A national postal service moves parcels in its depots on standing racks, which staff now push by hand. It will buy by open tender a low, battery-driven, driverless cart that drives under a rack, raises it, carries it to the sorting line and sets it down. In narrow aisles the rack must keep its heading while the cart turns beneath it.

The racks exist. Each has four corner legs, with 800 mm clear between them one way and 1,000 mm the other. Under its middle is a flat steel plate with four 36 mm holes on a 276 mm circle and a code label at its centre. The cart must read that label and the code plates on the depot floor. The wall chargers exist too: two sprung contacts, one 56 mm above the other, centred 177 mm above the floor, 48 V and 30 A.

Depot staff do the repairs. They must reach battery and electronics from above, and must be able to lower the rack and push the cart away when it is dead. The floors are dry concrete at 5 to 40 °C.

| Item | Target or limit |
|---|---|
| Volume | 300 a year |
| Price | at most €18,000 each, without charger |
| Rack with load | 500 kg; centre of mass up to 0.8 m high and 100 mm off centre |
| Underside of rack plate | 320 mm above the floor |
| Rack feet when raised | at least 15 mm off the floor, within 10 s |
| Speed, laden | 0.8 m/s |
| Floor joints and steps | 5 mm, without losing drive |
| Running time | 6 h on a charge |
| Own mass | within the depots' 250 kg hoists |
| Top of cart | bears the step of a 100 kg person |
| Safety | EN ISO 3691-4 |

**Design reasoning**

**What the rack leaves me**

The rack fixes the envelope. Its plate is 320 mm up, so I keep everything under 300. Turning beneath the rack is harder than driving in. The inner corners of the legs lie on a circle of √(800² + 1000²) = 1,280 mm. A square-cornered body of 724 x 1,032 over its bumpers would sweep 1,260. With 110 mm corner radii it sweeps 1,142, which leaves about 69 mm at each leg. The wheel axles must then lie at mid-length, under the lift's axis, so that cart and rack turn about one point.

The load is 500 kg, or 4.9 kN. With 200 kg of cart, the wheels carry 6.9 kN.

**Lifting around a camera**

The label sits at the centre of the plate, so the centre of the lift must stay open. A scissor could leave a hole, but with 400 mm arms starting 40 mm high it needs about 4.9 / 0.1 = 49 kN of horizontal push. A solid central screw blocks the view. I choose a hollow ball screw, 170 mm outside and 135 inside, with 16 mm lead. A fixed post inside carries two cameras, one looking down through the floor and one up. Neither camera turns, so there is no slip ring.

The screw turns and stays down, and its nut carries the table up 50 mm. Load and table, about 5.3 kN, ask 5,300 x 0.016 / (2π x 0.9) = 15 N m at the screw. Through a 20:1 gearbox and a 128:38 gear pair, at 88 % efficiency, that is 0.25 N m at a servo rated 1.27. A ball screw runs back under load, so the servo has a spring brake. At 10 mm/s, with the last 5 mm at 2 mm/s, a lift takes 7 s.

If nut and screw met a flat stop they would wedge. I put a dog on each end of the nut, which meets the flank of a notch square to the turn while the end faces stay 1.5 mm apart.

If the rack sat straight on a turning nut, it would spin 50 / 16 = 3.1 times on the way up. So four guide rods hold the nut's carriage, and a slewing ring on top turns the table separately. The same servo and gearbox drive the ring at 80:1, for 89 N m. The table's four bolt heads enter the rack's holes, and the plate rests on the table's face.

The hoist adds a condition. Staff swap the table bolts for eye bolts, and the cart then hangs from its own lift. The crossed roller bearing under the screw and the four-point slewing ring both hold upward as well as down.

**Grip, laden and empty**

Each drive wheel has a servo and a 30:1 hub gearbox: 33 N m on a 100 mm radius, 330 N. The drives' peak is 660 N a wheel, or 1.9 m/s² laden. A normal ramp of 0.9 m/s² takes 630 N in all.

Sprung drive wheels are the usual answer. For laden grip I want about 1 kN on each tyre. Springs set for that push with 2 kN, and the empty cart weighs 1.96, so it would stand on its drive wheels alone. Instead each wheel shares a rocker with a rear castor. Driving forward, the pivots take 335/545 of the weight and the tyres 185/395 of that: 29 %, or 1 kN each laden. At a friction of 0.6 a tyre grips well above its rated 330 N. In reverse the castors trail the other way and the share falls to 24 %.

The pivots lie 210 mm behind the centre and are the frame's rear tipping line. With the rack's mass 0.8 m high and 100 mm back, (500 x 0.11 + 170 x 0.21) x 9.81 = 890 N m holds the front castors down. The drives' peak raises about 730.

Each rocker turns on two bronze bushes, 30 mm bore and 18 long. The outer one lies almost in line with tyre and castor and takes nearly all of the 2.1 kN, at about 4 MPa. The rocker swings 2.5° each way, 9 mm at the tyre, between a tab of the pan and a rubber buffer.

**Steel by laser**

The price decides how the frame is made. At 300 a year I don't want patterns and castings, so the chassis is an 8 mm S235 pan with four bends, 8 mm side ribs and 6 mm cross ribs, all laser-cut and welded. Only what locates something is machined afterwards: the four lift posts are faced level and tapped in one set-up, the pivot holes are reamed in line, and the holes for pivot bolts, deck pillars and suspension buffers are made in a jig. The price also gives me one servo in four places, one right-angle gearbox in two, and one pinion in two.

The lift plate is laser-cut, then its seats for bearing, bushes and gearmotor are milled together, which fixes the gears' centres. The rims are turned from aluminium tube and the tyres moulded on them. Gears are hobbed. The screw with its nut and the slewing ring are made to order, and are likely to be the dearest mechanical parts.

The shell is a 2 mm steel strip, rolled and welded shut, with a 3 mm top whose bevel is pressed. It stands 6 mm off the chassis, because each weldment may be 3 mm out. Four coned pins and rubber grommets hold its lower edge. Under a hard blow the skirt gives until it bears on a channel at each end of the chassis.

**Seeing and stopping**

A safety scanner looks through a slot that runs round both front corners, which gives about 190° of view. From 0.8 m/s the cart needs 0.1 s and a ramp of 0.9 m/s², 0.44 m in all, and the field reaches 0.7 m. To the rear and on the spot only the bumpers report an obstacle to the safety relay; the ultrasonic sensors just inform the controller. So there I allow a creep of 0.06 m/s. At the 0.57 m corner radius that is 6° a second, and a quarter turn takes 15 s. That is slow, but a second scanner would cost money and room. But a raised rack's legs stand at least 38 mm outside the bumpers and could crush someone unnoticed. So with the table up the safety relay must read lift and table as well as the wheels, and block reversing and any turn of the rack on the spot. The scanner's field must span the rack and stay on even at a forward creep, where it is now muted; how much of it the rack's legs hide has to be checked.

Two hold-to-run buttons in the charging pocket open the brakes of wheels and lift. A socket beside them takes a 24 V pack if the cart is dead.

**Cables, assembly and service**

The table carries no wires and turns without end. Only three cables go to the carriage; they span 150 mm between two stays and bend 25 mm up or down. The shell has its own loom, and parts from the chassis at six plugs.

Assembly runs from the bottom up: the welded chassis, the wheel drives on their rockers, the lift built on the bench and lowered on its posts, the sub-deck, the shell, the table, and last the electronics and battery through two hatches. Battery, drives, computer and control board come out with only the deck cover and an aluminium strap off. The gyroscope is a chip on the control board: the cart turns at the same rate at every point, and a module on the chassis floor would lie out of reach below the lift.

**Check against the brief**

The model below still lacks five changes: the relay's guard over a raised rack, the castor beam, larger castors, a hand drive for the lift, and the units reached from above. All five hold up its release.

- Rack height: met; the highest point is 298 mm.
- Width and turning between the legs: met; 724 mm, and a sweep of 1,142.
- Feet off the floor: the 10 s are met, with 7. The table's face rises to 343, so 23 mm with the load centred on a level floor. Whether the 8 mm to spare covers the tilt of an off-centre load is to be tested.
- Tipping: met on a level floor, with 890 N m against 730 at the drives' peak.
- 500 kg: the lift drive, limited to 40 % of its servo's torque, still has twice what it needs. At 100 mm off centre the load tilts the nut with 490 N m. The drives' peak adds 500 x 1.9 x 0.56 = 530. To be tested, and agreed with the nut's maker.
- 0.8 m/s: met; the motor turns at 2,290 of 3,000 rpm. Turning laden on the spot may ask an estimated 155 N m of the drives' 191, to be tested.
- Steps of 5 mm: missed with the rack off centre or from a standstill, else to be tested. The frame stands on two pivots and two front castors, so on a twisted floor one front castor can lift and one tyre drops to about 0.5 kN. With the rack's mass 100 mm forward, its pivot keeps (3.32 - 3.55 x 220/277) / 2 = 0.25 kN and the tyre 0.1, too little to drive. The front castors must hang on a beam that rocks about its middle between stops; its room and the tipping sideways, also when a person steps on a front corner of the empty cart, have to be worked out. From a standstill the front castors need 2.65 x 0.58 = 1.5 kN to climb 5 mm, against a peak of 1.3; larger ones must be fitted.
- 6 h: to be tested. At an average of 220 W, 48 x 30 / 220 = 6.5 h, if the battery's whole charge can be used. Six hours take 92 % of it, so a reserve for cold and ageing has to be worked out.
- Hoist: met at 200 kg of 250.
- A person's step: over a hatch the strap sees 981 x 0.566 / 4 = 139 N m, 93 MPa at its screw hole, which 6061-T6 bears. Between strap and table the 3 mm cover bridges the gap alone, and beside the table the thin sub-deck leans on the shell; both are to be tested.
- Chargers: met for spacing and height; the bars lie 56 mm apart, centred at 177. The contacts must reach 68 mm in past the bumper, which the buyer has to confirm.
- Service from above: met for battery, drives, computer and control board with its gyroscope. Missed for the contactor and braking resistor, which stand on the chassis floor below table and lift, for the scanner, which is screwed on from below, and for the cameras and the lift's two height switches, screwed to that same floor. The first two must move up into the hatches, and the scanner and the hood over it be screwed on from above. The hood must rise 37.5 mm to clear the scanner's head, but strikes the ears of the front lamp boards after 33.5. Cameras and switches need fixings within reach. The room, the hood's way out and the resistor's heat have to be worked out.
- Rack keeps its heading: met; the table turns at up to 45° a second, and the cart on the spot at 6.
- Rack's holes: the bolt heads have 4 mm to spare all round; lining up that closely is to be tested.
- Reading both codes, and 5 to 40 °C: to be tested.
- Lowering a dead cart's rack: to be tested. Pushing the cart away: not shown. With the rack on its legs the bolt heads still stand 5 mm into its holes, and the table's 0.4 kN turns the servo with only 400 x 0.016 / (2π x 67) = 0.015 N m, likely less than friction. A hand drive must lower it.
- EN ISO 3691-4: missed until a raised rack is guarded; the rest is to be tested.
- Price: not costed; quotes have to be summed against the €18,000. The common servo and gearbox and the laser-cut frame serve it.

design.py (build123d, millimetres) builds the pieces and their assembly, and ends with product, the parts list, where each made piece names the folder of its shop programs. Its other words: bodies: what moves as one, the first standing still; joins: how the copies of a body hold; joints: a tree, each at 0 in the pose drawn; stops: copies that meet at the end of a range; couples: gears, screws, belts and cables; rolls: how it runs on the floor; cables: drawn only; order: each copy with the way it comes from, and how far; show: about six seconds of the product at work; along: threaded on before the wire is fixed; carries: the load of its use; yearly: how many are made in a year; spec: the ratings, loads, sizes and flows of such a product; turn: leaves its place by turning; drives: what moves each axis; tools: tool points with their payload. Part 1 of 4:

FILE: design.py
"""Low-profile jacking AGV: 500 kg, two drive wheels on rockers, four casters, hollow ball screw lift with a turning table.

x runs across, y along (control panel at -y, scanner at +y), z up from the floor under the table.
"""

from functools import cache
from math import acos, asin, atan2, copysign, cos, degrees, hypot, pi, radians, sin, sqrt, tan

from build123d import *


# Shell
LENGTH, WIDTH, DECK_Z, SKIRT_Z = 1000, 690, 295, 30
CORNER_R, BOW_R, BOW_FLAT = 110, 2400, 20
BEVEL_W, BEVEL_H, BEVEL_R = 16, 20, 3
SKIRT_T, DECK_T = 2, 3
RAIL_W, RAIL_L, RAIL_T, RAIL_Z, RAIL_LUG, RAIL_HOLE, GROMMET_FLANGE, GROMMET_LIP = 16, 540, 3, 36, 32, 20, 3, 1
SHELL_GAP = 6  # from the skirt to the chassis; each weldment holds 3 either way over its length
SEAM = 0.2  # root gap of a butt weld
COVER_W, COVER_L, COVER_R, COVER_GAP, OPENING_D = 594, 800, 5, 1, 544
COVER_SCREW_X, COVER_SCREW_Y, SHELL_SCREW_X, SHELL_SCREW_Y, MID_SCREW_Y = 283, 384, 307, 373, 134
LENS_Z, LENS_H, LENS_R, LENS_SIDE, LENS_END, LENS_GAP = 224, 44, 6, 19, 8, 0.3  # side, end: reach past the corner's arc
FRAME_OUT, FRAME_IN = 8, 4  # the lens frame's lap on the skirt and on the lens
SLOT_Z, SLOT_H, SLOT_ANGLE = 154, 38, 28  # scanner slot; it starts this far round the front corners
SONAR_D, SONAR_BODY, SONAR_SIDE_Y, SONAR_SIDE_Z, SONAR_END_X, SONAR_END_Z = 26, 20, 222, 239, 183, 256
SONAR_L, SONAR_PLUG_D, SONAR_PLUG_H, SONAR_PLUG_L, SONAR_THREAD, LOOM_X = 24, 10, 14, 25, 8, 322  # angled M8 plug
BUMPER_Z, BUMPER_H, BUMPER_DEPTH, BUMPER_END_Y, BUMPER_CAP_L, BUMPER_CAP_T = 40, 20, 16, 267, 24, 1
BUMPER_RAIL, BUMPER_SCREW_Z, BUMPER_SCREW_X, BUMPER_SCREW_Y, BUMPER_LEAD_Y, SLEEVE_D = 7, 40, 150, 300, 283, 8

# Rear panel; places on it are (x, z)
RECESS_W, RECESS_H, RECESS_R, RECESS_Z, PANEL_Y, PANEL_LAP = 434, 124, 32, 177, -472, 4
POCKET_W, POCKET_H, POCKET_DEPTH = 108, 104, 38
CHARGE_T, BAR_W, BAR_H, BAR_T, BAR_PITCH, BAR_SCREW_PITCH = 12, 58, 20, 4, 56, 38
CHARGE_SCREW_X, CHARGE_THREAD, LUG_WINDOW_W, LUG_WINDOW_H = 42, 9, 92, 32
LUG_L, LUG_D, LUG_T, TERMINAL_WASHER_T, TERMINAL_NUT_T = 22, 7, 1, 1.5, 5.2
RELEASE_D, RELEASE_L, RELEASE_DEPTH, RELEASE_PITCH = 12, 20, 12, 24  # two brake release buttons and the rescue socket in the pocket's side
STOP_AT, START_AT, SOUNDER_AT, AERIAL_AT = (92, 205), (92, 144), (165, 174), (-128, 172)
BUTTON_D, BUTTON_HOLE = 22, 22.3  # IEC 60947-5-1 mounting hole
AERIAL_W, AERIAL_H, AERIAL_RISE, AERIAL_SCREW_W, AERIAL_SCREW_H = 74, 38, 12, 104, 94
AERIAL_PLATE_W, AERIAL_PLATE_H, AERIAL_T = 120, 110, 4

# Table
TABLE_Z, TABLE_D, TABLE_T, TABLE_BORE, TABLE_ANGLE = 293, 536, 9, 186, 27
TABLE_BOLT_PCD, TABLE_HOLE_PCD, PAD_D, PAD_H = 276, 228, 28, 5
CAP_D, CAP_T, CAP_PCD, SCREW_BORE = 182, 8, 148, 135
DUST_D, DUST_H, DUST_T, DUST_R, LEDGE_D = 500, 58, 1, 4, 508
DUST_BORE, DUST_PCD, DUST_THREAD = 410, 466, 5
STROKE, OVERRUN = 50, 2

# Chassis
PAN_T, PAN_R, PAN_X, FLOOR_Z, STEP_Y, BAY_Z, BAY_X, BAY_Y, CAMERA_HOLE = 8, 10, 239, 32, 254, 113, 272, 412, 64
NOSE_W, NOSE_T, NOSE_Z, NOSE_BOTTOM = 240, 3, 85, 34
WING_W, PIN_D, PIN_SEAT, PIN_TIGHT, PIN_H, PIN_CONE, PIN_X, PIN_Y = 40, 10, 8, 0.03, 15, 6, 326, 165
RIB_X, RIB_T, RIB_TOP, RIB_TAB_Y, TAB_W, TAB_H, TAB_PLAY, HAND_Y = 222, 8, 205, 110, 40, 6, 0.3, 135
CROSS_Y, CROSS_T, CROSS_TOP, CROSS_TAB_X = 60, 6, 112, 170
WAY_X, WAY_Z, WAY_W, WAY_H, WAY_R, TRIM_T, TIE_Y = (-178, 0, 178), 54, 70, 28, 8, 1.5, (-210, -60, 60, 210)
POST, POST_X = 35, 112
PILLAR_D, PILLAR_X, PILLAR_Y = 16, 283, 345
OUTRIGGER_Z, OUTRIGGER_T, OUTRIGGER_W = 170, 10, 44
SUB_Z, SUB_T, SUB_X, SUB_Y = 274, 3, 314, 400
HATCH_X, HATCH_Y, LEDGE_W, PASS_Y, PASS_L, PASS_DEPTH = 221, 245, 22, 195, 100, 18
STRAP_W, STRAP_RAIL, STRAP_RUNG, STRAP_WINDOW = 100, 22, 14, 158
EAR_OUT, EAR_W, EAR_BOTTOM, LAMP_STANDOFF = 66, 76, 208, 8
LAMP_W, LAMP_H, LAMP_SCREW_PITCH, BOARD_T = 84, 30, 60, 1.6
CASTER_X, REAR_CASTER_X, CASTER_Y, CASTER_HOLES, CASTER_PLATE, CASTER_T = 220, 266, 365, (75, 45), (95, 65), 5
CASTER_D, CASTER_W, CASTER_CROWN, CASTER_TRACK, CASTER_TRAIL = 75, 20, 8, 34, 30  # twin wheels, which roll round as the caster swivels

TRACK, WHEEL_D, WHEEL_W, RIM_D, RIM_PCD = 580, 200, 50, 170, 134
HUB_PILOT, HUB_PCD, HUB_DRUM, HUB_FLANGE, HUB_FACE, HUB_RATIO = 90, 106, 118, 150, 22, 30
ARM_X, ARM_T, PIVOT_Y, PIVOT_Z, SWING = 252, 20, -210, 68, 2.5
EYE_D, NECK_H, KNEE_Y, TAIL_Z, TAIL_H, PAD_L, CASTER_FOOT_T, FOOT_ROOM = 74, 50, -256, 118, 36, 50, 10, 3
STOP_Y, STOP_W, BUFFER_D, BUFFER_H = -325, 46, 30, 10  # the tail meets a tab of the pan below it, and a rubber buffer above it
PIVOT_D, PIVOT_BORE, PIVOT_SPIGOT, COLLAR_D, COLLAR_T, END_FLOAT = 30, 16.5, 24, 48, 6, 0.3
BOSS_D, BOSS_SHOULDER, BOSS_L, BLOCK_W, BLOCK_T = 48, 54, 48, 52, 20
BUSH_WALL, BUSH_LIP, BUSH_FLANGE_T, ARM_BUSH_L, BUSH_TIGHT = 3, 4, 3, 18, 0.06

# 400 W servo of 60 frame and its right-angle gearbox
SERVO_W, SERVO_L, SERVO_PILOT, SERVO_PCD, SERVO_SHAFT, SERVO_FLANGE_T, SERVO_PLUGS = 60, 134, 50, 70, 14, 8, (-70, -116)
GEARBOX_W, GEARBOX_DROP, GEARBOX_NECK, GEARBOX_RATIO = 62, 67, 62, 20
SHAFT_D, SHAFT_SHOULDER, KEY_W, KEY_TOP = 16, 15, 5, 10  # DIN 6885 key 5 x 5

# Lift
MODULE, BACKLASH, PINION_TEETH, GEAR_TEETH, RING_TEETH, PINION_T, GEAR_T = 2, 0.12, 38, 128, 152, 20, 16
PLATE_Z, PLATE_T, LIFT_PLATE_T, BEARING_SEAT, SKIM, PILOT_PLAY = 124, 12, 15, 5, 1, 0.05
SCALLOP_R, SCALLOP_DEPTH = 120, 8  # room in the lift plate's sides for the wheel servos' ends
BEARING_ID, BEARING_OD, BEARING_T, BEARING_INNER_PCD, BEARING_OUTER_PCD = 115, 240, 28, 139, 217  # RU178 crossed roller
BEARING_RACE, HOUSING_SHOULDER, SHAFT_SHOULDER_D = 178, 195, 160  # each shoulder of the RU178 touches one ring only
LIGHT_HOLE_D, LIGHT_HOLE_PCD = 25, 206  # they lighten the screw gear
GEAR_TOP, GEAR_BORE, FOOT_D, FOOT_SEAT, FOOT_H, FOOT_WALL_H = 186, 104, 160, 3, 5, 24
SCREW_D, LEAD = 170, 16  # ball screw, right hand
NUT_D, NUT_FLANGE_D, NUT_FLANGE_T, NUT_SPIGOT_H, DOWEL_D, DOWEL_L, GREASE_D = 196, 248, 12, 15, 6, 16, 4
DOWEL_SLOT_L, DOWEL_SLOT_DEPTH = 8, 8
# The lift's stops are dogs: one on each end of the nut runs into a notch of the gear or the cap, and meets its flank square to the turn.
# The end faces stay DOG_SPARE apart, so nothing wedges. Radii are (inner, outer); the screw is bolted on the gear at the hole that gives this gap
DOG_H, DOG_SPARE, DOG_ANGLE, DOG_ARC, NOTCH_ARC, NOTCH_R = 5, 1.5, 35, 15, 145, 4.5
LOW_DOG, HIGH_DOG, GEAR_NOTCH, CAP_NOTCH = (88, 97), (86, 94), (83, 102), (81, 96)
GUIDE_D, GUIDE_X, GUIDE_Y, GUIDE_BOTTOM, GUIDE_SEAT, GUIDE_BUSH_L = 20, 155, 105, 53, 3, 28
RING_ID, RING_RACE, RING_T, RING_STEP = 200, 252, 26, 5
SPACER_D, SPACER_H, SPACER_X, SPACER_Y, SPIGOT_D, SPIGOT_H, SPIGOT_SEAT = 20, 14, 56, 32, 12, 3, 3.5
HOME_R, HOME_ANGLE, SWITCH_D, SWITCH_L, SWITCH_SET = 215, 253, 12, 45, 3
SWITCH_Z = GUIDE_BOTTOM, GUIDE_BOTTOM + STROKE  # the rod's end passes a switch's middle at each end of the stroke

# Electrics
TRAY_X, TRAY_W, TRAY_FRONT, TRAY_WALL_Y, TRAY_TOP, TRAY_T, TRAY_SCREW_Y = -141, 146, -274, -385, 264, 3, -360
RACK_Y, RACK_L, RACK_H, RACK_SCREW_PITCH = -339, 94, 84, 108
ALL_SOCKETS = [(0, 40 - 16 * k) for k in range(6)]  # places on a unit's top, from the front
DRIVE_SOCKETS, CONVERTER_SOCKETS = [ALL_SOCKETS[3], (8, 8), (-8, 8), *ALL_SOCKETS[4:], ALL_SOCKETS[1]], [ALL_SOCKETS[k] for k in (0, 3, 4, 5)]
RELAY_SOCKETS = [*ALL_SOCKETS, (15, 24), (-15, 24), (15, 40)]
DRIVE_PITCH, RELAY_X, CONVERTER_X, COMPUTER_X = 38, -43, 154, 196
DRIVE_X = [DRIVE_PITCH * k for k in range(4)]
BOARD_Z, BOARD_W, BOARD_H, BOARD_INSET, BOARD_STANDOFF = 198, 120, 124, 5, 10
PLUG_PITCH, PLUG_H = 20, 7  # JST headers; those of one size have one pinout
PLUG_ROWS = {46: ("shell",), 30: ("home", "high", "low"),
             -30: ("lamp 2", "lamp 1", "lamp 3", "lamp 4"), -46: ("supply", "computer", "drives", "spare", "battery")}
BATTERY, BATTERY_Y, BATTERY_SCREWS = (384, 116, 155), 339, (410, 50)
FUSE_AT, CONTACTOR_AT, BUS_AT, FOOT_T = (168, 114), (104, 205), (TRAY_X, -298), 4  # the fuse's is on the battery's rear face
FUSE_PITCH, CONTACTOR_PITCH, BUS_PITCH, JUNCTION_PITCH = 72, 72, 132, 92
RESISTOR_AT, RESISTOR_PITCH = (-100, -150), 96
SCANNER_Y, SCANNER_W, SCANNER_BASE, SCANNER_HEAD, SCANNER_PITCH = 461, 60, 46, 50, 40
HOOD_T, HOOD_SCREW_X, PRONG_W = 1.5, 140, 30
CAMERA_W, CAMERA_H, CAMERA_Z, CAMERA_PITCH, CAMERA_FOOT_X, CAMERA_POST_T = 44, 36, (88, 200), 24, (50, 72), 5
CAMERA_PLUG_D, CAMERA_PLUG_L, CAMERA_PLUG_Y = 15, 45, 12  # straight M12 plug
BRACKET_Y, BRACKET_FOOT_Y, BRACKET_PITCH, BRACKET_T = 134, 158, 32, 3
STAY_X, STAY_W, STAY_H, STAY_LEG, STAY_FOOT, STAY_PITCH, STAY_TIES = -150, 36, 96, 8.5, 22, 20, (50, 88)

PITCH = {3: 0.5, 4: 0.7, 5: 0.8, 6: 1, 8: 1.25, 10: 1.5, 16: 2}
CLEAR = {3: 3.4, 4: 4.5, 5: 5.5, 6: 6.6, 8: 9, 10: 11}
HEAD_CONE = 2.24  # ISO 10642 head, in thread diameters
STANDOFF_D = {3: 4.2, 4: 7.1}

# Sizes that follow from the others
SPAN = BOW_R - CORNER_R
BOW_ANGLE = degrees(asin((WIDTH / 2 - CORNER_R) / hypot(SPAN, BOW_FLAT)) - atan2(BOW_FLAT, SPAN))
BOW_CY = LENGTH / 2 - BOW_R
CORNER_X = WIDTH / 2 - CORNER_R
CORNER_Y = BOW_CY + SPAN * cos(radians(BOW_ANGLE)) - BOW_FLAT * sin(radians(BOW_ANGLE))
CREASE_Z = DECK_Z - BEVEL_H
NOSE_Y, WING_X = round(BOW_CY + sqrt((BOW_R - SKIRT_T - SHELL_GAP) ** 2 - (NOSE_W / 2) ** 2)), WIDTH / 2 - SKIRT_T - SHELL_GAP
PANEL_BACK = PANEL_Y + SKIRT_T
POST_Y = CROSS_Y + CROSS_T + POST / 2
AXLE_Z = WHEEL_D / 2
HUB_X = ARM_X + ARM_T / 2
RIM_X = (TRACK - WHEEL_W) / 2
RIB_OUT = RIB_X + RIB_T
BOSS_X = RIB_OUT + COLLAR_T + BUSH_FLANGE_T
SLEEVE_L = COLLAR_T + BOSS_L + 2 * BUSH_FLANGE_T + END_FLOAT
UNDER_BAY, OUTRIGGER_TOP, STRAP_T = BAY_Z - PAN_T, OUTRIGGER_Z + OUTRIGGER_T, DECK_Z - DECK_T - SUB_Z - SUB_T
ARM_BUSH_D, GUIDE_BUSH_D = PIVOT_D + 2 * BUSH_WALL, GUIDE_D + 2 * BUSH_WALL
PLATE_TOP = PLATE_Z + LIFT_PLATE_T
BEARING_Z = PLATE_TOP - BEARING_SEAT
SCREW_Z, SCREW_TOP = GEAR_TOP - FOOT_SEAT, TABLE_Z - CAP_T
NUT_Z, THREAD_TOP = GEAR_TOP + OVERRUN + DOG_SPARE, SCREW_TOP - STROKE - OVERRUN - DOG_SPARE
LOW_FLANK, HIGH_FLANK = DOG_ANGLE - 360 * OVERRUN / LEAD, DOG_ANGLE + DOG_ARC + 360 * (STROKE + OVERRUN) / LEAD % 360
RING_TOP = TABLE_Z - TABLE_T
RING_Z = RING_TOP - RING_T - RING_STEP
CARRIAGE_TOP = RING_Z + SKIM
CARRIAGE_Z = CARRIAGE_TOP - PLATE_T
NUT_SEAT_Z = CARRIAGE_Z + SKIM
GEARBOX_H = GEARBOX_DROP + GEARBOX_W / 2
MOTOR_PLATE_Z = PLATE_TOP + SPACER_H
LIFT_Y, TURN_Y = MODULE * (GEAR_TEETH + PINION_TEETH) / 2, -MODULE * (RING_TEETH + PINION_TEETH) / 2
HOOD_Y = CORNER_Y + CORNER_R * sin(radians(SLOT_ANGLE)) - 2
BASE, TOP = (Align.CENTER, Align.CENTER, Align.MIN), (Align.CENTER, Align.CENTER, Align.MAX)
SIDES = (1, -1)
FLIP = Rot(180, 0, 0)


# Patterns and places

def polar(r, angle):
    return r * cos(radians(angle)), r * sin(radians(angle))


def circle_of(d, count, start=0):
    return [polar(d / 2, start + 360 * k / count) for k in range(count)]


def corners(x, y, at=(0, 0)):
    return [(at[0] + i * x, at[1] + j * y) for i in SIDES for j in SIDES]


def pair(pitch, at=(0, 0)):
    return [(at[0] + i * pitch / 2, at[1]) for i in SIDES]


def at_height(points, z):
    return [Pos(x, y, z) for x, y in points]


def outboard(side, x, y=0, z=AXLE_Z):
    """A place on that side with its z pointing outward and its y up."""
    return Plane((side * x, y, z), x_dir=(0, side, 0), z_dir=(side, 0, 0)).location


def inboard(side, x, y=0, z=AXLE_Z):
    return outboard(-side, -x, y, z)


def rearward(x, z, y):
    """A place with its z pointing to the rear and its y up."""
    return Plane((x, y, z), x_dir=(1, 0, 0), z_dir=(0, -1, 0)).location


def forward(x, z, y):
    return Plane((x, y, z), x_dir=(-1, 0, 0), z_dir=(0, 1, 0)).location


def on_bow(end, x, z):
    """A place on the outside of the bowed front (1) or rear (-1), with its z pointing outward."""
    rise = sqrt(BOW_R**2 - x**2)
    return Plane((x, end * (BOW_CY + rise), z), x_dir=(-end * rise, x, 0), z_dir=(x, end * rise, 0)).location


STRAPS = [(0, s * COVER_SCREW_Y) for s in SIDES]
COVER_SCREWS = corners(COVER_SCREW_X, COVER_SCREW_Y) + corners(COVER_SCREW_X, MID_SCREW_Y) + STRAPS
SHELL_SCREWS = corners(SHELL_SCREW_X, SHELL_SCREW_Y) + corners(SHELL_SCREW_X, MID_SCREW_Y)
DECK_STANDOFFS = [p for p in COVER_SCREWS + SHELL_SCREWS if p not in STRAPS]
SONARS = [on_bow(e, s * SONAR_END_X, SONAR_END_Z) for e in SIDES for s in SIDES] + [outboard(s, WIDTH / 2, SONAR_SIDE_Y, SONAR_SIDE_Z) for s in SIDES]
SONAR_PLUGS = [sonar * Pos(0, 0, -SONAR_L) * Rot(0, 0, turn) for sonar, turn in zip(SONARS[4:], (180, 0))]
ENDS = [Location(), Rot(0, 0, 180)]
BUMPER_SCREWS = [on_bow(1, s * BUMPER_SCREW_X, BUMPER_SCREW_Z) for s in SIDES] + [outboard(s, WIDTH / 2, BUMPER_SCREW_Y, BUMPER_SCREW_Z) for s in SIDES]
BUMPER_LEAD = outboard(1, WIDTH / 2, BUMPER_LEAD_Y, BUMPER_SCREW_Z)
LENSES = [Pos(0, 0, LENS_Z) * turn * Pos(CORNER_X, CORNER_Y) for turn in (Location(), Rot(180, 0, 0), Rot(0, 180, 0), Rot(0, 0, 180))]
EARS = [Pos(i * CORNER_X, j * CORNER_Y) * Rot(0, 0, degrees(atan2(j, i))) for i in SIDES for j in SIDES]
LAMP_FEET = [ear * outboard(1, EAR_OUT - SUB_T, 0, LENS_Z) for ear in EARS]
LAMPS = [foot * Pos(0, 0, LAMP_STANDOFF) for foot in LAMP_FEET]
PILLARS, POSTS, GUIDES, SHELL_PINS = corners(PILLAR_X, PILLAR_Y), corners(POST_X, POST_Y), corners(GUIDE_X, GUIDE_Y), corners(PIN_X, PIN_Y)
CASTERS, BUFFERS = pair(2 * CASTER_X, (0, CASTER_Y)) + pair(2 * REAR_CASTER_X, (0, -CASTER_Y)), pair(2 * ARM_X, (0, -PILLAR_Y))
CASTER_BOLTS = corners(CASTER_HOLES[0] / 2, CASTER_HOLES[1] / 2)
CASTER_SCREWS = [(x + i, y + j) for x, y in CASTERS for i, j in CASTER_BOLTS]
FRONT_CASTER_SCREWS = [(x, y) for x, y in CASTER_SCREWS if y > 0]
SPACERS = corners(SPACER_X, SPACER_Y, (0, LIFT_Y))
SERVO_HOLES, LIGHT_HOLES = circle_of(SERVO_PCD, 4, 45), circle_of(LIGHT_HOLE_PCD, 12)
INNER_BOLTS, OUTER_BOLTS = circle_of(BEARING_INNER_PCD, 12, 15), circle_of(BEARING_OUTER_PCD, 12, 15)
RING_BOLTS, TABLE_BOLTS = circle_of(TABLE_HOLE_PCD, 8, TABLE_ANGLE), circle_of(TABLE_BOLT_PCD, 4, TABLE_ANGLE)
JACK_HOLES, ACCESS_HOLES, CAP_SCREWS = RING_BOLTS[::2], RING_BOLTS[1::2], circle_of(CAP_PCD, 6)
HUB_SCREWS, RIM_SCREWS, DUST_SCREWS = circle_of(HUB_PCD, 6), circle_of(RIM_PCD, 8), circle_of(DUST_PCD, 8)
HOME_AT = polar(HOME_R, HOME_ANGLE)
GREASE_AT, DOWEL_AT = (polar(TABLE_HOLE_PCD / 2, TABLE_ANGLE + s * 180 / len(RING_BOLTS)) for s in SIDES)
BAR_SCREWS, CHARGE_SCREWS = corners(BAR_SCREW_PITCH / 2, BAR_PITCH / 2), pair(2 * CHARGE_SCREW_X)
AERIAL_SCREWS = corners(AERIAL_SCREW_W / 2, AERIAL_SCREW_H / 2)
TRAY_SCREWS = pair(BUS_PITCH, BUS_AT) + pair(BUS_PITCH, (TRAY_X, TRAY_SCREW_Y))
RACK = {x: Pos(x, RACK_Y, BAY_Z) for x in (*DRIVE_X, CONVERTER_X, RELAY_X, COMPUTER_X)}
RACK_SCREWS = [(x, RACK_Y + s * RACK_SCREW_PITCH / 2) for x in RACK for s in SIDES]
BOARD_HOLES = [(i * (BOARD_W / 2 - BOARD_INSET), j * (BOARD_H / 2 - BOARD_INSET)) for i in (-1, 0, 1) for j in SIDES]
BOARD_PLUGS = {name: ((k - (len(row) - 1) / 2) * PLUG_PITCH, y) for y, row in PLUG_ROWS.items() for k, name in enumerate(row)}
BOARD_FOOT = forward(TRAY_X, BOARD_Z, TRAY_WALL_Y - TRAY_T)
BOARD = BOARD_FOOT * Pos(0, 0, BOARD_STANDOFF)
BATTERY_FEET = corners(BATTERY_SCREWS[0] / 2, BATTERY_SCREWS[1] / 2, (0, BATTERY_Y))
UNIT_FEET = pair(CONTACTOR_PITCH, CONTACTOR_AT) + pair(RESISTOR_PITCH, RESISTOR_AT)
FUSE_SEAT = rearward(*FUSE_AT, -BATTERY[1] / 2) * Rot(0, 0, 90)
POCKET_ROOF = rearward(0, POCKET_DEPTH / 2, POCKET_H / 2 + SKIRT_T) * FLIP
POCKET_SIDE = [inboard(1, POCKET_W / 2, (k - 0.5) * RELEASE_PITCH, POCKET_DEPTH - RELEASE_DEPTH) for k in range(3)]
RAIL_HOLES = [(PIN_X + SKIRT_T - WIDTH / 2, s * PIN_Y) for s in SIDES]
STAY_SCREWS, STAY_FEET = pair(STAY_PITCH, (0, -STAY_FOOT)), pair(STAY_PITCH, (STAY_X, TURN_Y - STAY_FOOT))
STAYS = [Pos(STAY_X, TURN_Y, FLOOR_Z), Pos(0, TURN_Y, CARRIAGE_Z - GEARBOX_H) * Rot(0, 180, 0)]
CAMERA_FEET, BRACKET_FEET = [(x, 0) for x in CAMERA_FOOT_X], pair(BRACKET_PITCH, (GUIDE_X, BRACKET_FOOT_Y))
SCANNER_SCREWS, HOOD_SCREWS = corners(SCANNER_PITCH / 2, SCANNER_PITCH / 2, (0, SCANNER_Y)), pair(2 * HOOD_SCREW_X, (0, SCANNER_Y))
CAMERAS = [Pos(0, 0, CAMERA_Z[0]) * FLIP, Pos(0, 0, CAMERA_Z[1])]
SWITCHES = [rearward(GUIDE_X, z, GUIDE_Y + GUIDE_D / 2 + 2) for z in SWITCH_Z] + [Pos(*HOME_AT, RING_TOP - 7)]
HUBS = [outboard(s, HUB_X) for s in SIDES]
GEARBOXES = [Pos(0, LIFT_Y, MOTOR_PLATE_Z) * Rot(0, 0, 180), Pos(0, TURN_Y, CARRIAGE_Z)]
SERVOS = [hub * Pos(0, 0, -4) for hub in HUBS] + [
    box * inboard(1, GEARBOX_NECK, 0, -GEARBOX_DROP) * Rot(0, 0, roll) for box, roll in zip(GEARBOXES, (0, 180))]
PINIONS = [box * Pos(0, 0, SHAFT_SHOULDER) for box in GEARBOXES]


# Shared features

def turned(profile):
    """Revolves (radius, z) points about z."""
    with BuildPart() as body:
        with BuildSketch(Plane.XZ):
            Polygon(*profile, align=None)
        revolve(axis=Axis.Z)
    return body.part


def ring(outer, inner, z0, z1, edge=0.5):
    """The profile of a ring with its four edges broken."""
    a, b = inner / 2, outer / 2
    return [(a + edge, z0), (b - edge, z0), (b, z0 + edge), (b, z1 - edge), (b - edge, z1), (a + edge, z1), (a, z1 - edge), (a, z0 + edge)]


def sector(radii, start, arc, corner=0):
    """Part of a ring between two radial flanks."""
    with BuildSketch() as outline:
        with BuildLine():
            inner, outer = (CenterArc((0, 0), r, start, arc) for r in radii)
            Line(inner @ 0, outer @ 0)
            Line(inner @ 1, outer @ 1)
        make_face()
        if corner:
            fillet(outline.vertices(), corner)
    return outline.sketch


def point_length(d):
    return d / 2 / tan(radians(59))


@cache
def blind_thread(d, depth, flat=False):
    """A tapped hole going down from z = 0, drilled two pitches deeper; it ends in the drill's point, or flat."""
    core, floor = round(d - PITCH[d] + 0.01, 1) / 2, -depth - 2 * PITCH[d]
    return turned([(0, 0), (d / 2, 0), (d / 2, -depth), (core, -depth), (core, floor), (0, floor if flat else floor - point_length(2 * core))])


@cache
def countersink(d, through):
    top, hole = HEAD_CONE * d / 2, CLEAR[d] / 2
    return turned([(0, 0), (top, 0), (hole, hole - top), (hole, -through), (0, -through)])


def folded(points, t, r):
    """The section of a sheet bent at right angles along a centre line."""
    line = [Vector(*p) for p in points]
    ways = [(b - a).normalized() for a, b in zip(line, line[1:])]
    normals = [Vector(-w.Y, w.X) for w in ways]
    shifts = [normals[0], *(a + b for a, b in zip(normals, normals[1:])), normals[-1]]
    with BuildSketch() as section:
        outline = [p - n * t / 2 for p, n in zip(line, shifts)] + [p + n * t / 2 for p, n in zip(line, shifts)][::-1]
        Polygon(*outline, align=None)
        for p, n, a, b in zip(line[1:], shifts[1:], ways, ways[1:]):
            inward = 1 if a.cross(b).Z > 0 else -1
            for way, radius in ((inward, r), (-inward, r + t)):
                fillet(section.vertices().sort_by_distance(p + n * way * t / 2)[0], radius)
    return section.sketch


def end_line(inset, start_y):
    """The shell's outline round the front, from start_y on the right side to start_y on the left."""
    centre, bow = Vector(CORNER_X, CORNER_Y), Vector(0, BOW_CY)
    arc = [centre + Vector(*polar(CORNER_R - inset, a)) for a in (0, 45, 90 - BOW_ANGLE)]
    right = [Vector(WIDTH / 2 - inset, start_y), *arc, bow + Vector(*polar(BOW_R - inset, 90 - BOW_ANGLE))]
    left = [Vector(-p.X, p.Y) for p in right[::-1]]
    with BuildLine() as line:
        Line(*right[:2])
        ThreePointArc(*right[1:4])
        Line(*right[3:])
        ThreePointArc(right[-1], (0, LENGTH / 2 - inset), left[0])
        Line(*left[:2])
        ThreePointArc(*left[1:4])
        Line(*left[3:])
    return line.wire()


@cache
def shell_plan(inset):
    """The shell seen from above, set in from its outside."""
    front = end_line(inset, 0)
    with BuildSketch() as outline:
        with BuildLine():
            add([front, front.rotate(Axis.Z, 180)])
        make_face()
    return outline.sketch


@cache
def spur_gear(teeth, start):
    """Involute teeth of 20 degrees; a tooth stands at the start angle."""
    pitch_r = MODULE * teeth / 2
    base_r, radii = pitch_r * cos(radians(20)), (pitch_r - 1.25 * MODULE, pitch_r, pitch_r + MODULE)

    def involute(r):
        angle = acos(min(base_r / r, 1))
        return tan(angle) - angle

    halves = [degrees((pi * MODULE / 2 - BACKLASH) / 2 / pitch_r + involute(pitch_r) - involute(r)) for r in radii]
    rising, falling = ([polar(r, start + way * h) for r, h in zip(radii, halves)] for way in (-1, 1))
    with BuildLine() as tooth:
        ThreePointArc(*rising)
        Line(rising[-1], falling[-1])
        ThreePointArc(*falling[::-1])
        Line(falling[0], polar(radii[0], start + 360 / teeth - halves[0]))
    with BuildSketch() as gear:
        make_face([edge.rotate(Axis.Z, 360 * k / teeth) for k in range(teeth) for edge in tooth.edges()])
    return gear.sketch


# Chassis

def make_chassis_pan():
    """Floor between the wheels, stepped up at both ends into decks for battery and electronics"""
    low, high, wall = FLOOR_Z - PAN_T / 2, BAY_Z - PAN_T / 2, STEP_Y + PAN_T / 2
    with BuildPart() as pan:
        with BuildSketch(Plane.YZ):
            add(folded([(-BAY_Y, high), (-wall, high), (-wall, low), (wall, low), (wall, high), (BAY_Y, high)], PAN_T, PAN_R))
        extrude(amount=PAN_X, both=True)
        with BuildSketch(Plane.XY.offset(BAY_Z)):  # seats of the front casters, prongs for the scanner's hood, stops for the swing arms
            with Locations(pair(2 * PAN_X, (0, CASTER_Y))):
                RectangleRounded(2 * (BAY_X - PAN_X), 2 * (BAY_Y - CASTER_Y), 15)
            with Locations(pair(2 * HOOD_SCREW_X, (0, BAY_Y))):
                SlotCenterToCenter(2 * (SCANNER_Y - BAY_Y), PRONG_W, rotation=90)
            with Locations((0, STOP_Y + STOP_W / 2)):
                RectangleRounded(2 * HUB_X + 8, STOP_W, 4)
        extrude(amount=-PAN_T)
        with BuildSketch(Plane.XY.offset(FLOOR_Z)):  # wings for the pins that hold the skirt's lower edge
            with Locations([(0, s * PIN_Y) for s in SIDES]):
                RectangleRounded(2 * WING_X, WING_W, 12)
        extrude(amount=-PAN_T)
        with BuildSketch():
            Circle(CAMERA_HOLE / 2)
            with Locations(pair(2 * PAN_X, (0, -BAY_Y))):  # the rear casters rise and fall here
                Rectangle(2 * (PAN_X - REAR_CASTER_X + FOOT_ROOM) + CASTER_PLATE[0], 2 * (BAY_Y + STOP_Y))
            with Locations((0, BATTERY_Y)):  # vents under battery and drives
                RectangleRounded(320, 96, 20)
            with Locations((DRIVE_X[2] - 6, RACK_Y)):
                RectangleRounded(270, 76, 20)
            with Locations(corners(RIB_X + RIB_T / 2, RIB_TAB_Y)):
                Rectangle(RIB_T + TAB_PLAY, TAB_W + TAB_PLAY)
            with Locations(corners(CROSS_TAB_X, CROSS_Y + CROSS_T / 2)):
                Rectangle(TAB_W + TAB_PLAY, CROSS_T + TAB_PLAY)
            for points, d in ((SHELL_PINS, PIN_SEAT), (FRONT_CASTER_SCREWS, 8), (BATTERY_FEET, 6), (RACK_SCREWS, 4), (HOOD_SCREWS, CLEAR[4]),
                              (TRAY_SCREWS + UNIT_FEET + CAMERA_FEET + BRACKET_FEET + STAY_FEET, 5)):
                with Locations(points):
                    Circle(d / 2)
        extrude(amount=BAY_Z, mode=Mode.SUBTRACT)
    return pan.part


def make_nose():
    """Channel from the pan's step to near the skirt, which gives under a hard blow until it bears here. The front one carries the scanner"""
    top, leg = NOSE_Z - NOSE_T / 2, (NOSE_W - NOSE_T) / 2
    with BuildPart() as nose:
        with BuildSketch(Plane.XZ.offset(-NOSE_Y)):
            add(folded([(-leg, NOSE_BOTTOM), (-leg, top), (leg, top), (leg, NOSE_BOTTOM)], NOSE_T, NOSE_T))
        extrude(amount=NOSE_Y - STEP_Y - PAN_T)
        with BuildSketch(Plane.XY.offset(NOSE_Z)):
            with Locations((0, BATTERY_Y + 10)):
                RectangleRounded(NOSE_W - 56, 134, 20)
            with Locations(SCANNER_SCREWS):
                Circle(CLEAR[4] / 2)
        extrude(amount=-NOSE_T, mode=Mode.SUBTRACT)
    return nose.part


def make_side_rib():
    """Deep beam from deck to deck; it carries the swing arm and two outriggers"""
    step, end = STEP_Y - 0.5, BAY_Y - 12
    half = [(step - PAN_R - 2, FLOOR_Z), (step, FLOOR_Z + PAN_R + 2), (step, BAY_Z), (end, BAY_Z), (end, BAY_Z + 22),
            (PILLAR_Y + OUTRIGGER_W / 2 + 6, OUTRIGGER_TOP + 6), (STEP_Y - 30, RIB_TOP)]
    with BuildPart() as rib:
        with BuildSketch(Plane.YZ):
            Polygon(*half, *[(-y, z) for y, z in half[::-1]], align=None)
            with Locations(pair(2 * RIB_TAB_Y, (0, FLOOR_Z))):
                Rectangle(TAB_W, 2 * TAB_H)
            with Locations((0, AXLE_Z + 10)):  # the servo passes and swings here
                RectangleRounded(84, 110, 14, mode=Mode.SUBTRACT)
            with Locations((PIVOT_Y, PIVOT_Z)):
                Circle(PIVOT_SPIGOT / 2, mode=Mode.SUBTRACT)
            with Locations(pair(2 * HAND_Y, (0, 162))):  # hand holes
                SlotOverall(130, 44, mode=Mode.SUBTRACT)
            with Locations((STEP_Y + 10, 156)):
                SlotOverall(84, 44, mode=Mode.SUBTRACT)
            with Locations((-end, BAY_Z)):  # the rear caster's foot rises here
                RectangleRounded(2 * (end + STOP_Y), 40, 10, mode=Mode.SUBTRACT)
            with Locations((LIFT_Y, MOTOR_PLATE_Z - GEARBOX_DROP)):  # the lift's servo is drawn back into this window to come off
                RectangleRounded(SERVO_W + 8, SERVO_W + 8, 8, mode=Mode.SUBTRACT)
            with Locations([(y, RIB_TOP - 15) for y in TIE_Y]):  # for cable ties
                Circle(10 / 2, mode=Mode.SUBTRACT)
        extrude(amount=RIB_T / 2, both=True)
    return rib.part


def make_cross_rib():
    """Takes the lift posts' load to the side ribs"""
    with BuildPart() as rib:
        with BuildSketch(Plane.XZ):
            with Locations((0, FLOOR_Z)):
                Rectangle(2 * RIB_X, CROSS_TOP - FLOOR_Z, align=(Align.CENTER, Align.MIN))
            with Locations(pair(2 * CROSS_TAB_X, (0, FLOOR_Z))):
                Rectangle(TAB_W, 2 * TAB_H)
            with Locations([(x, WAY_Z) for x in WAY_X]):  # cable ways
                RectangleRounded(WAY_W, WAY_H, WAY_R, mode=Mode.SUBTRACT)
        extrude(amount=CROSS_T / 2, both=True)
    return rib.part


def make_lift_post():
    with BuildPart() as post:
        Box(POST, POST, PLATE_Z - FLOOR_Z, align=BASE)
        with Locations((0, 0, PLATE_Z - FLOOR_Z)):
            add(blind_thread(10, 22), mode=Mode.SUBTRACT)
    return post.part


def make_pivot_block():
    """Stands on the floor against the side rib's inside, and takes the pivot bolt"""
    with BuildPart() as block:
        with BuildSketch():
            Circle(BLOCK_W / 2)
            Rectangle(BLOCK_W, PIVOT_Z - FLOOR_Z, align=(Align.CENTER, Align.MAX))
            Circle(16 / 2, mode=Mode.SUBTRACT)
        extrude(amount=BLOCK_T)
    return block.part


def make_outrigger():
    """Lug on the side rib for a pillar and, at the rear, for the swing arm's buffer"""
    root, pillar, tip = RIB_OUT - ARM_X, PILLAR_X - ARM_X, PILLAR_D / 2 + 3
    with BuildPart() as outrigger:
        with BuildSketch():
            Polygon((root, -OUTRIGGER_W / 2), (pillar, -tip), (pillar, tip), (root, OUTRIGGER_W / 2), align=None)
            with Locations((pillar, 0)):
                Circle(tip)
                Circle(CLEAR[6] / 2, mode=Mode.SUBTRACT)
            Circle(8 / 2, mode=Mode.SUBTRACT)
        extrude(amount=OUTRIGGER_T)
    return outrigger.part


def make_shell_pin():
    """Pressed into a wing of the pan down to its shoulder, on z = 0; its cone finds the grommet in the skirt's rail"""
    seat, body, foot = (PIN_SEAT + PIN_TIGHT) / 2, PIN_D / 2, 0.5 - PAN_T
    return turned([(0, foot), (seat - 0.5, foot), (seat, foot + 1), (seat, 0), (body, 0), (body, PIN_H - PIN_CONE), (body - 3.5, PIN_H), (0, PIN_H)])


def make_pillar():
    height = SUB_Z - OUTRIGGER_TOP
    with BuildPart() as pillar:
        Cylinder(PILLAR_D / 2, height, align=BASE)
        chamfer(pillar.edges().filter_by(GeomType.CIRCLE), 0.5)
        with Locations(Pos(0, 0, height), FLIP):
            add(blind_thread(6, 16), mode=Mode.SUBTRACT)
    return pillar.part


def make_sub_deck():
    """Carries shell and cover on stand-offs and the lamp boards on four ears; its opening is the ledge under the table."""
    mid, bend = SUB_Z + SUB_T / 2, EAR_OUT - 2 * SUB_T
    with BuildPart() as deck:
        with BuildSketch(Plane.XY.offset(SUB_Z)):
            RectangleRounded(2 * SUB_X, 2 * SUB_Y, 5)
            with Locations([ear * Pos(bend - SUB_T + 30, 0) for ear in EARS]):
                Rectangle(60, 200, mode=Mode.SUBTRACT)
            Circle(LEDGE_D / 2, mode=Mode.SUBTRACT)
            with Locations(corners(SUB_X, PASS_Y)):  # the rails' lugs and the side sonars' plugs pass here with the shell
                RectangleRounded(2 * PASS_DEPTH, PASS_L, 8, mode=Mode.SUBTRACT)
        extrude(amount=SUB_T)
        for ear in EARS:
            with BuildSketch(Plane(ear * Plane.XZ.location)):
                add(folded([(-10, mid), (EAR_OUT - SUB_T / 2, mid), (EAR_OUT - SUB_T / 2, EAR_BOTTOM)], SUB_T, SUB_T))
            extrude(amount=EAR_W / 2, both=True)
        with BuildSketch(Plane.XY.offset(SUB_Z)):  # hatches for battery and electronics
            with Locations((0, HATCH_Y + 100), (0, -HATCH_Y - 100)):
                RectangleRounded(2 * HATCH_X, 200, 10)
            Circle(LEDGE_D / 2 + LEDGE_W, mode=Mode.SUBTRACT)
        extrude(amount=SUB_T, mode=Mode.SUBTRACT)
        for points, d in ((DECK_STANDOFFS, STANDOFF_D[4]), (PILLARS, CLEAR[6])):
            with Locations(at_height(points, SUB_Z)):
                Cylinder(d / 2, SUB_T, align=BASE, mode=Mode.SUBTRACT)
        with Locations([foot * Pos(*p) for foot in LAMP_FEET for p in pair(LAMP_SCREW_PITCH)]):
            Cylinder(STANDOFF_D[3] / 2, SUB_T, align=BASE, mode=Mode.SUBTRACT)
    return deck.part


def make_deck_strap():
    """Ladder across a hatch, from pillar to pillar: the cover lies on it and bears a man's step. It drops over the sub-deck screws' heads"""
    with BuildPart() as strap:
        with BuildSketch():
            RectangleRounded(2 * (PILLAR_X - STRAP_RUNG), STRAP_W, 10)
            SlotCenterToCenter(2 * PILLAR_X, 2 * STRAP_RUNG)
            with GridLocations(STRAP_WINDOW + STRAP_RUNG, 0, 3, 1):
                RectangleRounded(STRAP_WINDOW, STRAP_W - 2 * STRAP_RAIL, 12, mode=Mode.SUBTRACT)
            for points, d in ((pair(2 * PILLAR_X), 11), ([(0, COVER_SCREW_Y - PILLAR_Y)], 4)):
                with Locations(points):
                    Circle(d / 2, mode=Mode.SUBTRACT)
        extrude(amount=STRAP_T)
    return strap.part


# Shell

def corner_band(inset, grow):
    """A piece of wall, set in from the outside, in the shape of the lens window grown all round; about the corner's centre."""
    end = Rot(0, 0, 90 - BOW_ANGLE)
    with BuildPart() as band:
        with BuildSketch():
            for r, mode in ((CORNER_R - inset, Mode.ADD), (CORNER_R - inset - SKIRT_T, Mode.SUBTRACT)):
                with BuildLine():
                    arc = CenterArc((0, 0), r, 0, 90 - BOW_ANGLE)
                    Polyline(arc @ 1, (end * Pos(r, LENS_END + grow)).position, (end * Pos(0, LENS_END + grow)).position,
                             (0, -LENS_SIDE - grow), (r, -LENS_SIDE - grow), arc @ 0)
                make_face(mode=mode)
        extrude(amount=LENS_H / 2 + grow, both=True)
        fillet([e for e in band.edges() if abs(e.length - SKIRT_T) < 0.01], LENS_R + grow)
    return band.part


def make_shell_skirt():
    """One strip, rolled round and butt-welded at the middle of the front."""
    with BuildPart() as skirt:
        with BuildSketch(Plane.XY.offset(SKIRT_Z)):
            add(shell_plan(0))
            add(shell_plan(SKIRT_T), mode=Mode.SUBTRACT)
            with Locations((0, LENGTH / 2)):
                Rectangle(SEAM, 20, mode=Mode.SUBTRACT)
        extrude(amount=CREASE_Z - SKIRT_Z)
        with Locations(LENSES):
            add(corner_band(0, 0), mode=Mode.SUBTRACT)
        with BuildSketch(Plane.XY.offset(SLOT_Z)):
            x, y = polar(3 * CORNER_R, SLOT_ANGLE)
            Polygon((-CORNER_X, CORNER_Y), (CORNER_X, CORNER_Y), (CORNER_X + x, CORNER_Y + y), (-CORNER_X - x, CORNER_Y + y), align=None)
        extrude(amount=SLOT_H / 2, both=True, mode=Mode.SUBTRACT)
        with BuildSketch(Plane(rearward(0, RECESS_Z, PANEL_Y))):
            RectangleRounded(RECESS_W, RECESS_H, RECESS_R)
        extrude(amount=LENGTH / 2 + PANEL_Y + 1, mode=Mode.SUBTRACT)
        for places, d in ((SONARS, SONAR_BODY + 0.4), ([b * p for b in ENDS for p in BUMPER_SCREWS], CLEAR[4]), ([b * BUMPER_LEAD for b in ENDS], SLEEVE_D)):
            with Locations(places):
                Cylinder(d / 2, 10, mode=Mode.SUBTRACT)
    return skirt.part


def make_skirt_rail():
    """Welded inside the skirt's lower edge; two rubber grommets in its lugs drop over pins of the chassis. Its outer edge lies on x = 0"""
    with BuildPart() as rail:
        with BuildSketch() as outline:
            Rectangle(RAIL_W, RAIL_L, align=(Align.MAX, Align.CENTER))
            fillet(outline.vertices().group_by(Axis.X)[0], RAIL_W / 2)
            with Locations(RAIL_HOLES):
                RectangleRounded(RAIL_LUG, RAIL_LUG, RAIL_HOLE / 2)
                Circle(RAIL_HOLE / 2, mode=Mode.SUBTRACT)
        extrude(amount=RAIL_T)
    return rail.part

def bevel_form(depth, past=0):
    """The solid under the shell top's outer face (depth 0) or inner face (depth DECK_T), carried on downward by past."""
    slope = BEVEL_H / BEVEL_W
    foot = CREASE_Z - depth * hypot(1, slope) - past
    with BuildPart() as form:
        with BuildSketch(Plane.XY.offset(foot - 5)):
            add(shell_plan(SKIRT_T - past / slope))
        extrude(amount=5)
        extrude(form.faces().sort_by(Axis.Z)[-1], amount=DECK_Z - depth - foot, taper=degrees(atan2(BEVEL_W, BEVEL_H)))
        fillet(form.edges().group_by(Axis.Z)[-1], BEVEL_R + DECK_T - depth)
    return form.part


def make_shell_top():
    with BuildPart() as top:
        add(bevel_form(0))
        add(bevel_form(DECK_T, 5), mode=Mode.SUBTRACT)
        with BuildSketch(Plane.XY.offset(DECK_Z)):
            RectangleRounded(COVER_W + 2 * COVER_GAP, COVER_L + 2 * COVER_GAP, COVER_R + COVER_GAP)
        extrude(amount=-DECK_T, mode=Mode.SUBTRACT)
        with Locations(at_height(SHELL_SCREWS, DECK_Z)):
            add(countersink(4, DECK_T), mode=Mode.SUBTRACT)
    return top.part


def make_deck_cover():
    with BuildPart() as cover:
        with BuildSketch():
            RectangleRounded(COVER_W, COVER_L, COVER_R)
            Circle(OPENING_D / 2, mode=Mode.SUBTRACT)
        extrude(amount=-DECK_T)
        with Locations(COVER_SCREWS):
            add(countersink(4, DECK_T), mode=Mode.SUBTRACT)
    return cover.part


def make_recess_wall():
    """Strip between the bowed skirt and the flat panel, closed at the top."""
    with BuildPart() as wall:
        with BuildSketch(Plane(rearward(0, RECESS_Z, PANEL_Y))):
            RectangleRounded(RECESS_W + 2 * SKIRT_T, RECESS_H + 2 * SKIRT_T, RECESS_R + SKIRT_T)
            RectangleRounded(RECESS_W, RECESS_H, RECESS_R, mode=Mode.SUBTRACT)
            with Locations((0, RECESS_H / 2)):
                Rectangle(SEAM, 10, mode=Mode.SUBTRACT)
        extrude(amount=LENGTH / 2 + PANEL_Y)
        with BuildSketch():
            add(shell_plan(SKIRT_T))
        extrude(amount=DECK_Z, mode=Mode.INTERSECT)
    return wall.part


def make_rear_panel():
    """Seen from behind the cart: its face lies on z = 0, y is the height above the floor."""
    with BuildPart() as panel:
        with BuildSketch():
            with Locations((0, RECESS_Z)):
                RectangleRounded(RECESS_W + 2 * PANEL_LAP, RECESS_H + 2 * PANEL_LAP, RECESS_R + PANEL_LAP)
                Rectangle(POCKET_W + 2 * (SKIRT_T + SEAM), POCKET_H + 2 * (SKIRT_T + SEAM), mode=Mode.SUBTRACT)
            with Locations(STOP_AT, START_AT, SOUNDER_AT):
                Circle(BUTTON_HOLE / 2, mode=Mode.SUBTRACT)
            with Locations(AERIAL_AT):
                RectangleRounded(AERIAL_W + 0.6, AERIAL_H + 0.6, 2, mode=Mode.SUBTRACT)
                with Locations(AERIAL_SCREWS):
                    Circle(CLEAR[4] / 2, mode=Mode.SUBTRACT)
        extrude(amount=-SKIRT_T)
    return panel.part


def make_charge_pocket():
    """Folded tray, open at its corners; its rim stands flush in the panel's window, and is welded from behind. The inside of its back lies on z = 0."""
    t = SKIRT_T
    with BuildPart() as pocket:
        for plane, across, along in ((Plane.XZ, POCKET_W, POCKET_H), (Plane.YZ, POCKET_H, POCKET_W)):
            half = (across + t) / 2
            with BuildSketch(plane):
                add(folded([(-half, POCKET_DEPTH + t), (-half, -t / 2), (half, -t / 2), (half, POCKET_DEPTH + t)], t, t))
            extrude(amount=along / 2 - t, both=True)
        with BuildSketch():  # each pole's window keeps its lug clear of the steel
            with Locations([(0, s * BAR_PITCH / 2) for s in SIDES]):
                RectangleRounded(LUG_WINDOW_W, LUG_WINDOW_H, 8)
            with Locations(CHARGE_SCREWS):
                Circle(CLEAR[4] / 2)
        extrude(amount=-t, mode=Mode.SUBTRACT)
        for places, d in (([POCKET_ROOF * Pos(*p) for p in pair(JUNCTION_PITCH)], 5), (POCKET_SIDE, RELEASE_D + 0.2)):
            with Locations(places):
                Cylinder(d / 2, t, align=TOP, mode=Mode.SUBTRACT)
    return pocket.part


def make_charge_plate():
    with BuildPart() as plate:
        with BuildSketch():
            RectangleRounded(POCKET_W - 2 * SKIRT_T, POCKET_H - 2 * SKIRT_T, 3)
            with Locations(BAR_SCREWS):
                Circle(CLEAR[6] / 2, mode=Mode.SUBTRACT)
        extrude(amount=CHARGE_T)
        with Locations([Pos(*p) * FLIP for p in CHARGE_SCREWS]):
            add(blind_thread(4, CHARGE_THREAD, flat=True), mode=Mode.SUBTRACT)
    return plate.part


def make_charge_bar():
    with BuildPart() as bar:
        with BuildSketch():
            RectangleRounded(BAR_W, BAR_H, 2)
            with Locations(pair(BAR_SCREW_PITCH)):
                Circle(CLEAR[6] / 2, mode=Mode.SUBTRACT)
        extrude(amount=BAR_T)
    return bar.part


def make_aerial_cover():
    """Plastic window for the radio: a hollow boss that stands through the steel panel."""
    with BuildPart() as cover:
        with BuildSketch():
            RectangleRounded(AERIAL_PLATE_W, AERIAL_PLATE_H, 6)
            with Locations(AERIAL_SCREWS):
                Circle(CLEAR[4] / 2, mode=Mode.SUBTRACT)
        extrude(amount=AERIAL_T)
        with BuildSketch():
            RectangleRounded(AERIAL_W, AERIAL_H, 2)
        extrude(amount=AERIAL_T + SKIRT_T + AERIAL_RISE)
        with BuildSketch():
            RectangleRounded(AERIAL_W - 6, AERIAL_H - 6, 6)
        extrude(amount=AERIAL_T + SKIRT_T + AERIAL_RISE - 3, mode=Mode.SUBTRACT)
    return cover.part


def make_lens():
    return corner_band(0, -LENS_GAP)


def make_lens_frame():
    with BuildPart() as frame:
        add(corner_band(SKIRT_T, FRAME_OUT))
        add(corner_band(SKIRT_T, -FRAME_IN), mode=Mode.SUBTRACT)
    return frame.part


# Wheel drives

def make_swing_arm():
    """Seen from the right, about the axle; the same piece serves both sides."""
    pivot, knee = Vector(PIVOT_Y, PIVOT_Z - AXLE_Z), Vector(KNEE_Y, TAIL_Z + TAIL_H / 2 - AXLE_Z)
    foot, end = UNDER_BAY + CASTER_FOOT_T - AXLE_Z, -CASTER_Y - PAD_L / 2
    with BuildPart() as arm:
        with BuildSketch():
            Circle(HUB_PCD / 2 + 10)
            with Locations(pivot):
                Circle(EYE_D / 2)
            SlotCenterPoint(pivot / 2, pivot, NECK_H)
            SlotCenterPoint((pivot + knee) / 2, knee, TAIL_H)
            with Locations((end, knee.Y)):
                Rectangle(KNEE_Y - end, TAIL_H, align=(Align.MIN, Align.CENTER))
            with Locations((end, foot)):  # the caster's foot is welded under this pad
                Rectangle(PAD_L, TAIL_H, align=Align.MIN)
            for points, d in (([(0, 0)], HUB_PILOT), ([pivot], BOSS_D), (HUB_SCREWS, CLEAR[6])):
                with Locations(points):
                    Circle(d / 2, mode=Mode.SUBTRACT)
        extrude(amount=ARM_T / 2, both=True)
    return arm.part


def make_caster_foot():
    with BuildPart() as foot:
        with BuildSketch():
            RectangleRounded(*CASTER_PLATE, 8)
            with Locations(CASTER_BOLTS):
                Circle(8 / 2, mode=Mode.SUBTRACT)
        extrude(amount=CASTER_FOOT_T)
    return foot.part


def make_arm_boss():
    """Sits in the arm up to its shoulder, and is welded round it. Its turned length, and not the plate's thickness, sets the pivot's end float."""
    bore, seat, shoulder, step = ARM_BUSH_D / 2, (BOSS_D - PILOT_PLAY) / 2, BOSS_SHOULDER / 2, HUB_X - BOSS_X
    return turned([(bore + 0.5, 0), (seat - 1, 0), (seat, 1), (seat, step), (shoulder, step), (shoulder, BOSS_L - 1), (shoulder - 1, BOSS_L),
                   (bore + 0.5, BOSS_L), (bore, BOSS_L - 0.5), (bore, 0.5)])


def make_pivot_sleeve():
    """Its spigot sits in the rib and its collar, on z = 0, is bolted against it."""
    bore, spigot, collar, journal, inset = PIVOT_BORE / 2, (PIVOT_SPIGOT - 0.03) / 2, COLLAR_D / 2, (PIVOT_D - 0.05) / 2, 1 - RIB_T
    return turned([(bore, inset), (spigot - 0.5, inset), (spigot, inset + 0.5), (spigot, 0), (collar, 0), (collar, COLLAR_T), (journal, COLLAR_T),
                   (journal, SLEEVE_L - 1), (journal - 1, SLEEVE_L), (bore, SLEEVE_L)])


def flanged_bush(d, length):
    """Flange on z = 0, shank below; the bore closes by the seat's interference when it is pressed in."""
    bore, seat, flange = (d + BUSH_TIGHT) / 2, (d + BUSH_TIGHT) / 2 + BUSH_WALL, d / 2 + BUSH_WALL + BUSH_LIP
    return turned([(bore + 0.5, -length), (seat - 0.5, -length), (seat, 1 - length), (seat, 0), (flange, 0), (flange, BUSH_FLANGE_T),
                   (bore + 0.8, BUSH_FLANGE_T), (bore, BUSH_FLANGE_T - 0.8), (bore, 0.5 - length)])


def make_arm_bush():
    return flanged_bush(PIVOT_D, ARM_BUSH_L)


def make_rim():
    face, bore, room, rim = HUB_X + HUB_FACE - RIM_X, HUB_DRUM / 2, HUB_FLANGE / 2 + 1, RIM_D / 2
    with BuildPart() as wheel:
        add(turned([(room + 1, 0), (rim, 0), (rim, WHEEL_W), (bore + 1, WHEEL_W), (bore, WHEEL_W - 1), (bore, face + 1), (bore + 1, face), (room, face), (room, 1)]))
        with Locations(at_height(RIM_SCREWS, WHEEL_W)):
            CounterBoreHole(CLEAR[6] / 2, 11 / 2, 6)
    return wheel.part


def make_tyre():
    with BuildPart() as tyre:
        Cylinder(WHEEL_D / 2, WHEEL_W, align=BASE)
        fillet(tyre.edges().filter_by(GeomType.CIRCLE), 4)
        Hole(RIM_D / 2)
    return tyre.part


# Lift

def make_lift_plate():
    """Carries the bearing, the guide bushes and the gearmotor; their seats are machined together, and fix the gears' centres."""
    waist = BEARING_OD / 2 + 2
    with BuildPart() as plate:
        with BuildSketch() as outline:
            Rectangle(2 * waist, 2 * GUIDE_Y)
            with Locations(pair(2 * (waist - SCALLOP_DEPTH + SCALLOP_R))):
                Circle(SCALLOP_R, mode=Mode.SUBTRACT)
            with Locations((0, GUIDE_Y - 9), (0, 9 - GUIDE_Y)):
                Rectangle(2 * GUIDE_X + 48, 66)
            with Locations((0, LIFT_Y - 10)):
                Rectangle(2 * SPACER_X + 28, 2 * SPACER_Y + 50)
            fillet(outline.vertices(), 12)
            Circle(HOUSING_SHOULDER / 2, mode=Mode.SUBTRACT)
            with Locations((0, LIFT_Y)):
                RectangleRounded(GEARBOX_W + 6, GEARBOX_W + 6, 6, mode=Mode.SUBTRACT)
            for points, d in ((GUIDES, GUIDE_BUSH_D), (POSTS, CLEAR[10]), (OUTER_BOLTS + SPACERS, 8)):
                with Locations(points):
                    Circle(d / 2, mode=Mode.SUBTRACT)
        extrude(amount=LIFT_PLATE_T)
        with Locations((0, 0, LIFT_PLATE_T)):
            Cylinder((BEARING_OD + PILOT_PLAY) / 2, BEARING_SEAT, align=TOP, mode=Mode.SUBTRACT)
        with Locations(at_height(SPACERS, LIFT_PLATE_T)):
            Cylinder(SPIGOT_D / 2, SPIGOT_SEAT, align=TOP, mode=Mode.SUBTRACT)
    return plate.part


def make_motor_plate():
    with BuildPart() as plate:
        with BuildSketch():
            RectangleRounded(2 * SPACER_X + 26, 2 * SPACER_Y + 22, 10)
            Circle(SERVO_PILOT / 2, mode=Mode.SUBTRACT)
            with Locations(corners(SPACER_X, SPACER_Y)):
                Circle(CLEAR[8] / 2, mode=Mode.SUBTRACT)
        extrude(amount=PLATE_T)
        with Locations(corners(SPACER_X, SPACER_Y)):
            Cylinder(SPIGOT_D / 2, SPIGOT_SEAT, align=BASE, mode=Mode.SUBTRACT)
        with Locations(at_height(SERVO_HOLES, PLATE_T)):
            add(countersink(5, PLATE_T), mode=Mode.SUBTRACT)
    return plate.part


def make_spacer():
    """A spigot at each end locates the motor plate on the lift plate."""
    bore, spigot, body, top = 8.5 / 2, (SPIGOT_D - 0.04) / 2, SPACER_D / 2, SPACER_H + SPIGOT_H
    return turned([(bore, -SPIGOT_H), (spigot - 0.5, -SPIGOT_H), (spigot, 0.5 - SPIGOT_H), (spigot, 0), (body, 0), (body, SPACER_H),
                   (spigot, SPACER_H), (spigot, top - 0.5), (spigot - 0.5, top), (bore, top)])


def make_guide_bush():
    return flanged_bush(GUIDE_D, GUIDE_BUSH_L)


def make_guide_rod():
    length = CARRIAGE_Z + GUIDE_SEAT - GUIDE_BOTTOM
    with BuildPart() as rod:
        Cylinder((GUIDE_D - 0.08) / 2, length, align=BASE)
        chamfer(rod.edges().filter_by(GeomType.CIRCLE), 1)
        with Locations((0, 0, length)):
            add(blind_thread(8, 20), mode=Mode.SUBTRACT)
    return rod.part


def make_screw_gear():
    """Clamped between the bearing's inner ring, on z = 0, and the screw's foot; piloted on both. The end of its notch is the lift's lower stop."""
    top = GEAR_TOP - BEARING_Z - BEARING_T
    pilot, bore, seat, hub = (BEARING_ID - 0.04) / 2, GEAR_BORE / 2, FOOT_D / 2, SHAFT_SHOULDER_D / 2
    with BuildPart() as gear:
        with BuildSketch(Plane.XY.offset(top)):
            add(spur_gear(GEAR_TEETH, 180 / GEAR_TEETH))
            Circle(seat + 2, mode=Mode.SUBTRACT)
            with Locations(LIGHT_HOLES):
                Circle(LIGHT_HOLE_D / 2, mode=Mode.SUBTRACT)
        extrude(amount=-GEAR_T)
        add(turned([(bore, -4), (pilot - 1, -4), (pilot, -3), (pilot, 0), (hub, 0), (hub, top - GEAR_T), (seat + 2, top - GEAR_T),
                    (seat + 2, top), (seat + 0.5, top), (seat, top - 0.5), (seat, top - FOOT_SEAT), (bore, top - FOOT_SEAT)]))
        with Locations(INNER_BOLTS):
            Hole(CLEAR[8] / 2)
        with BuildSketch(Plane.XY.offset(top)):
            add(sector(GEAR_NOTCH, LOW_FLANK, NOTCH_ARC, NOTCH_R))
        extrude(amount=-DOG_H, mode=Mode.SUBTRACT)
    return gear.part
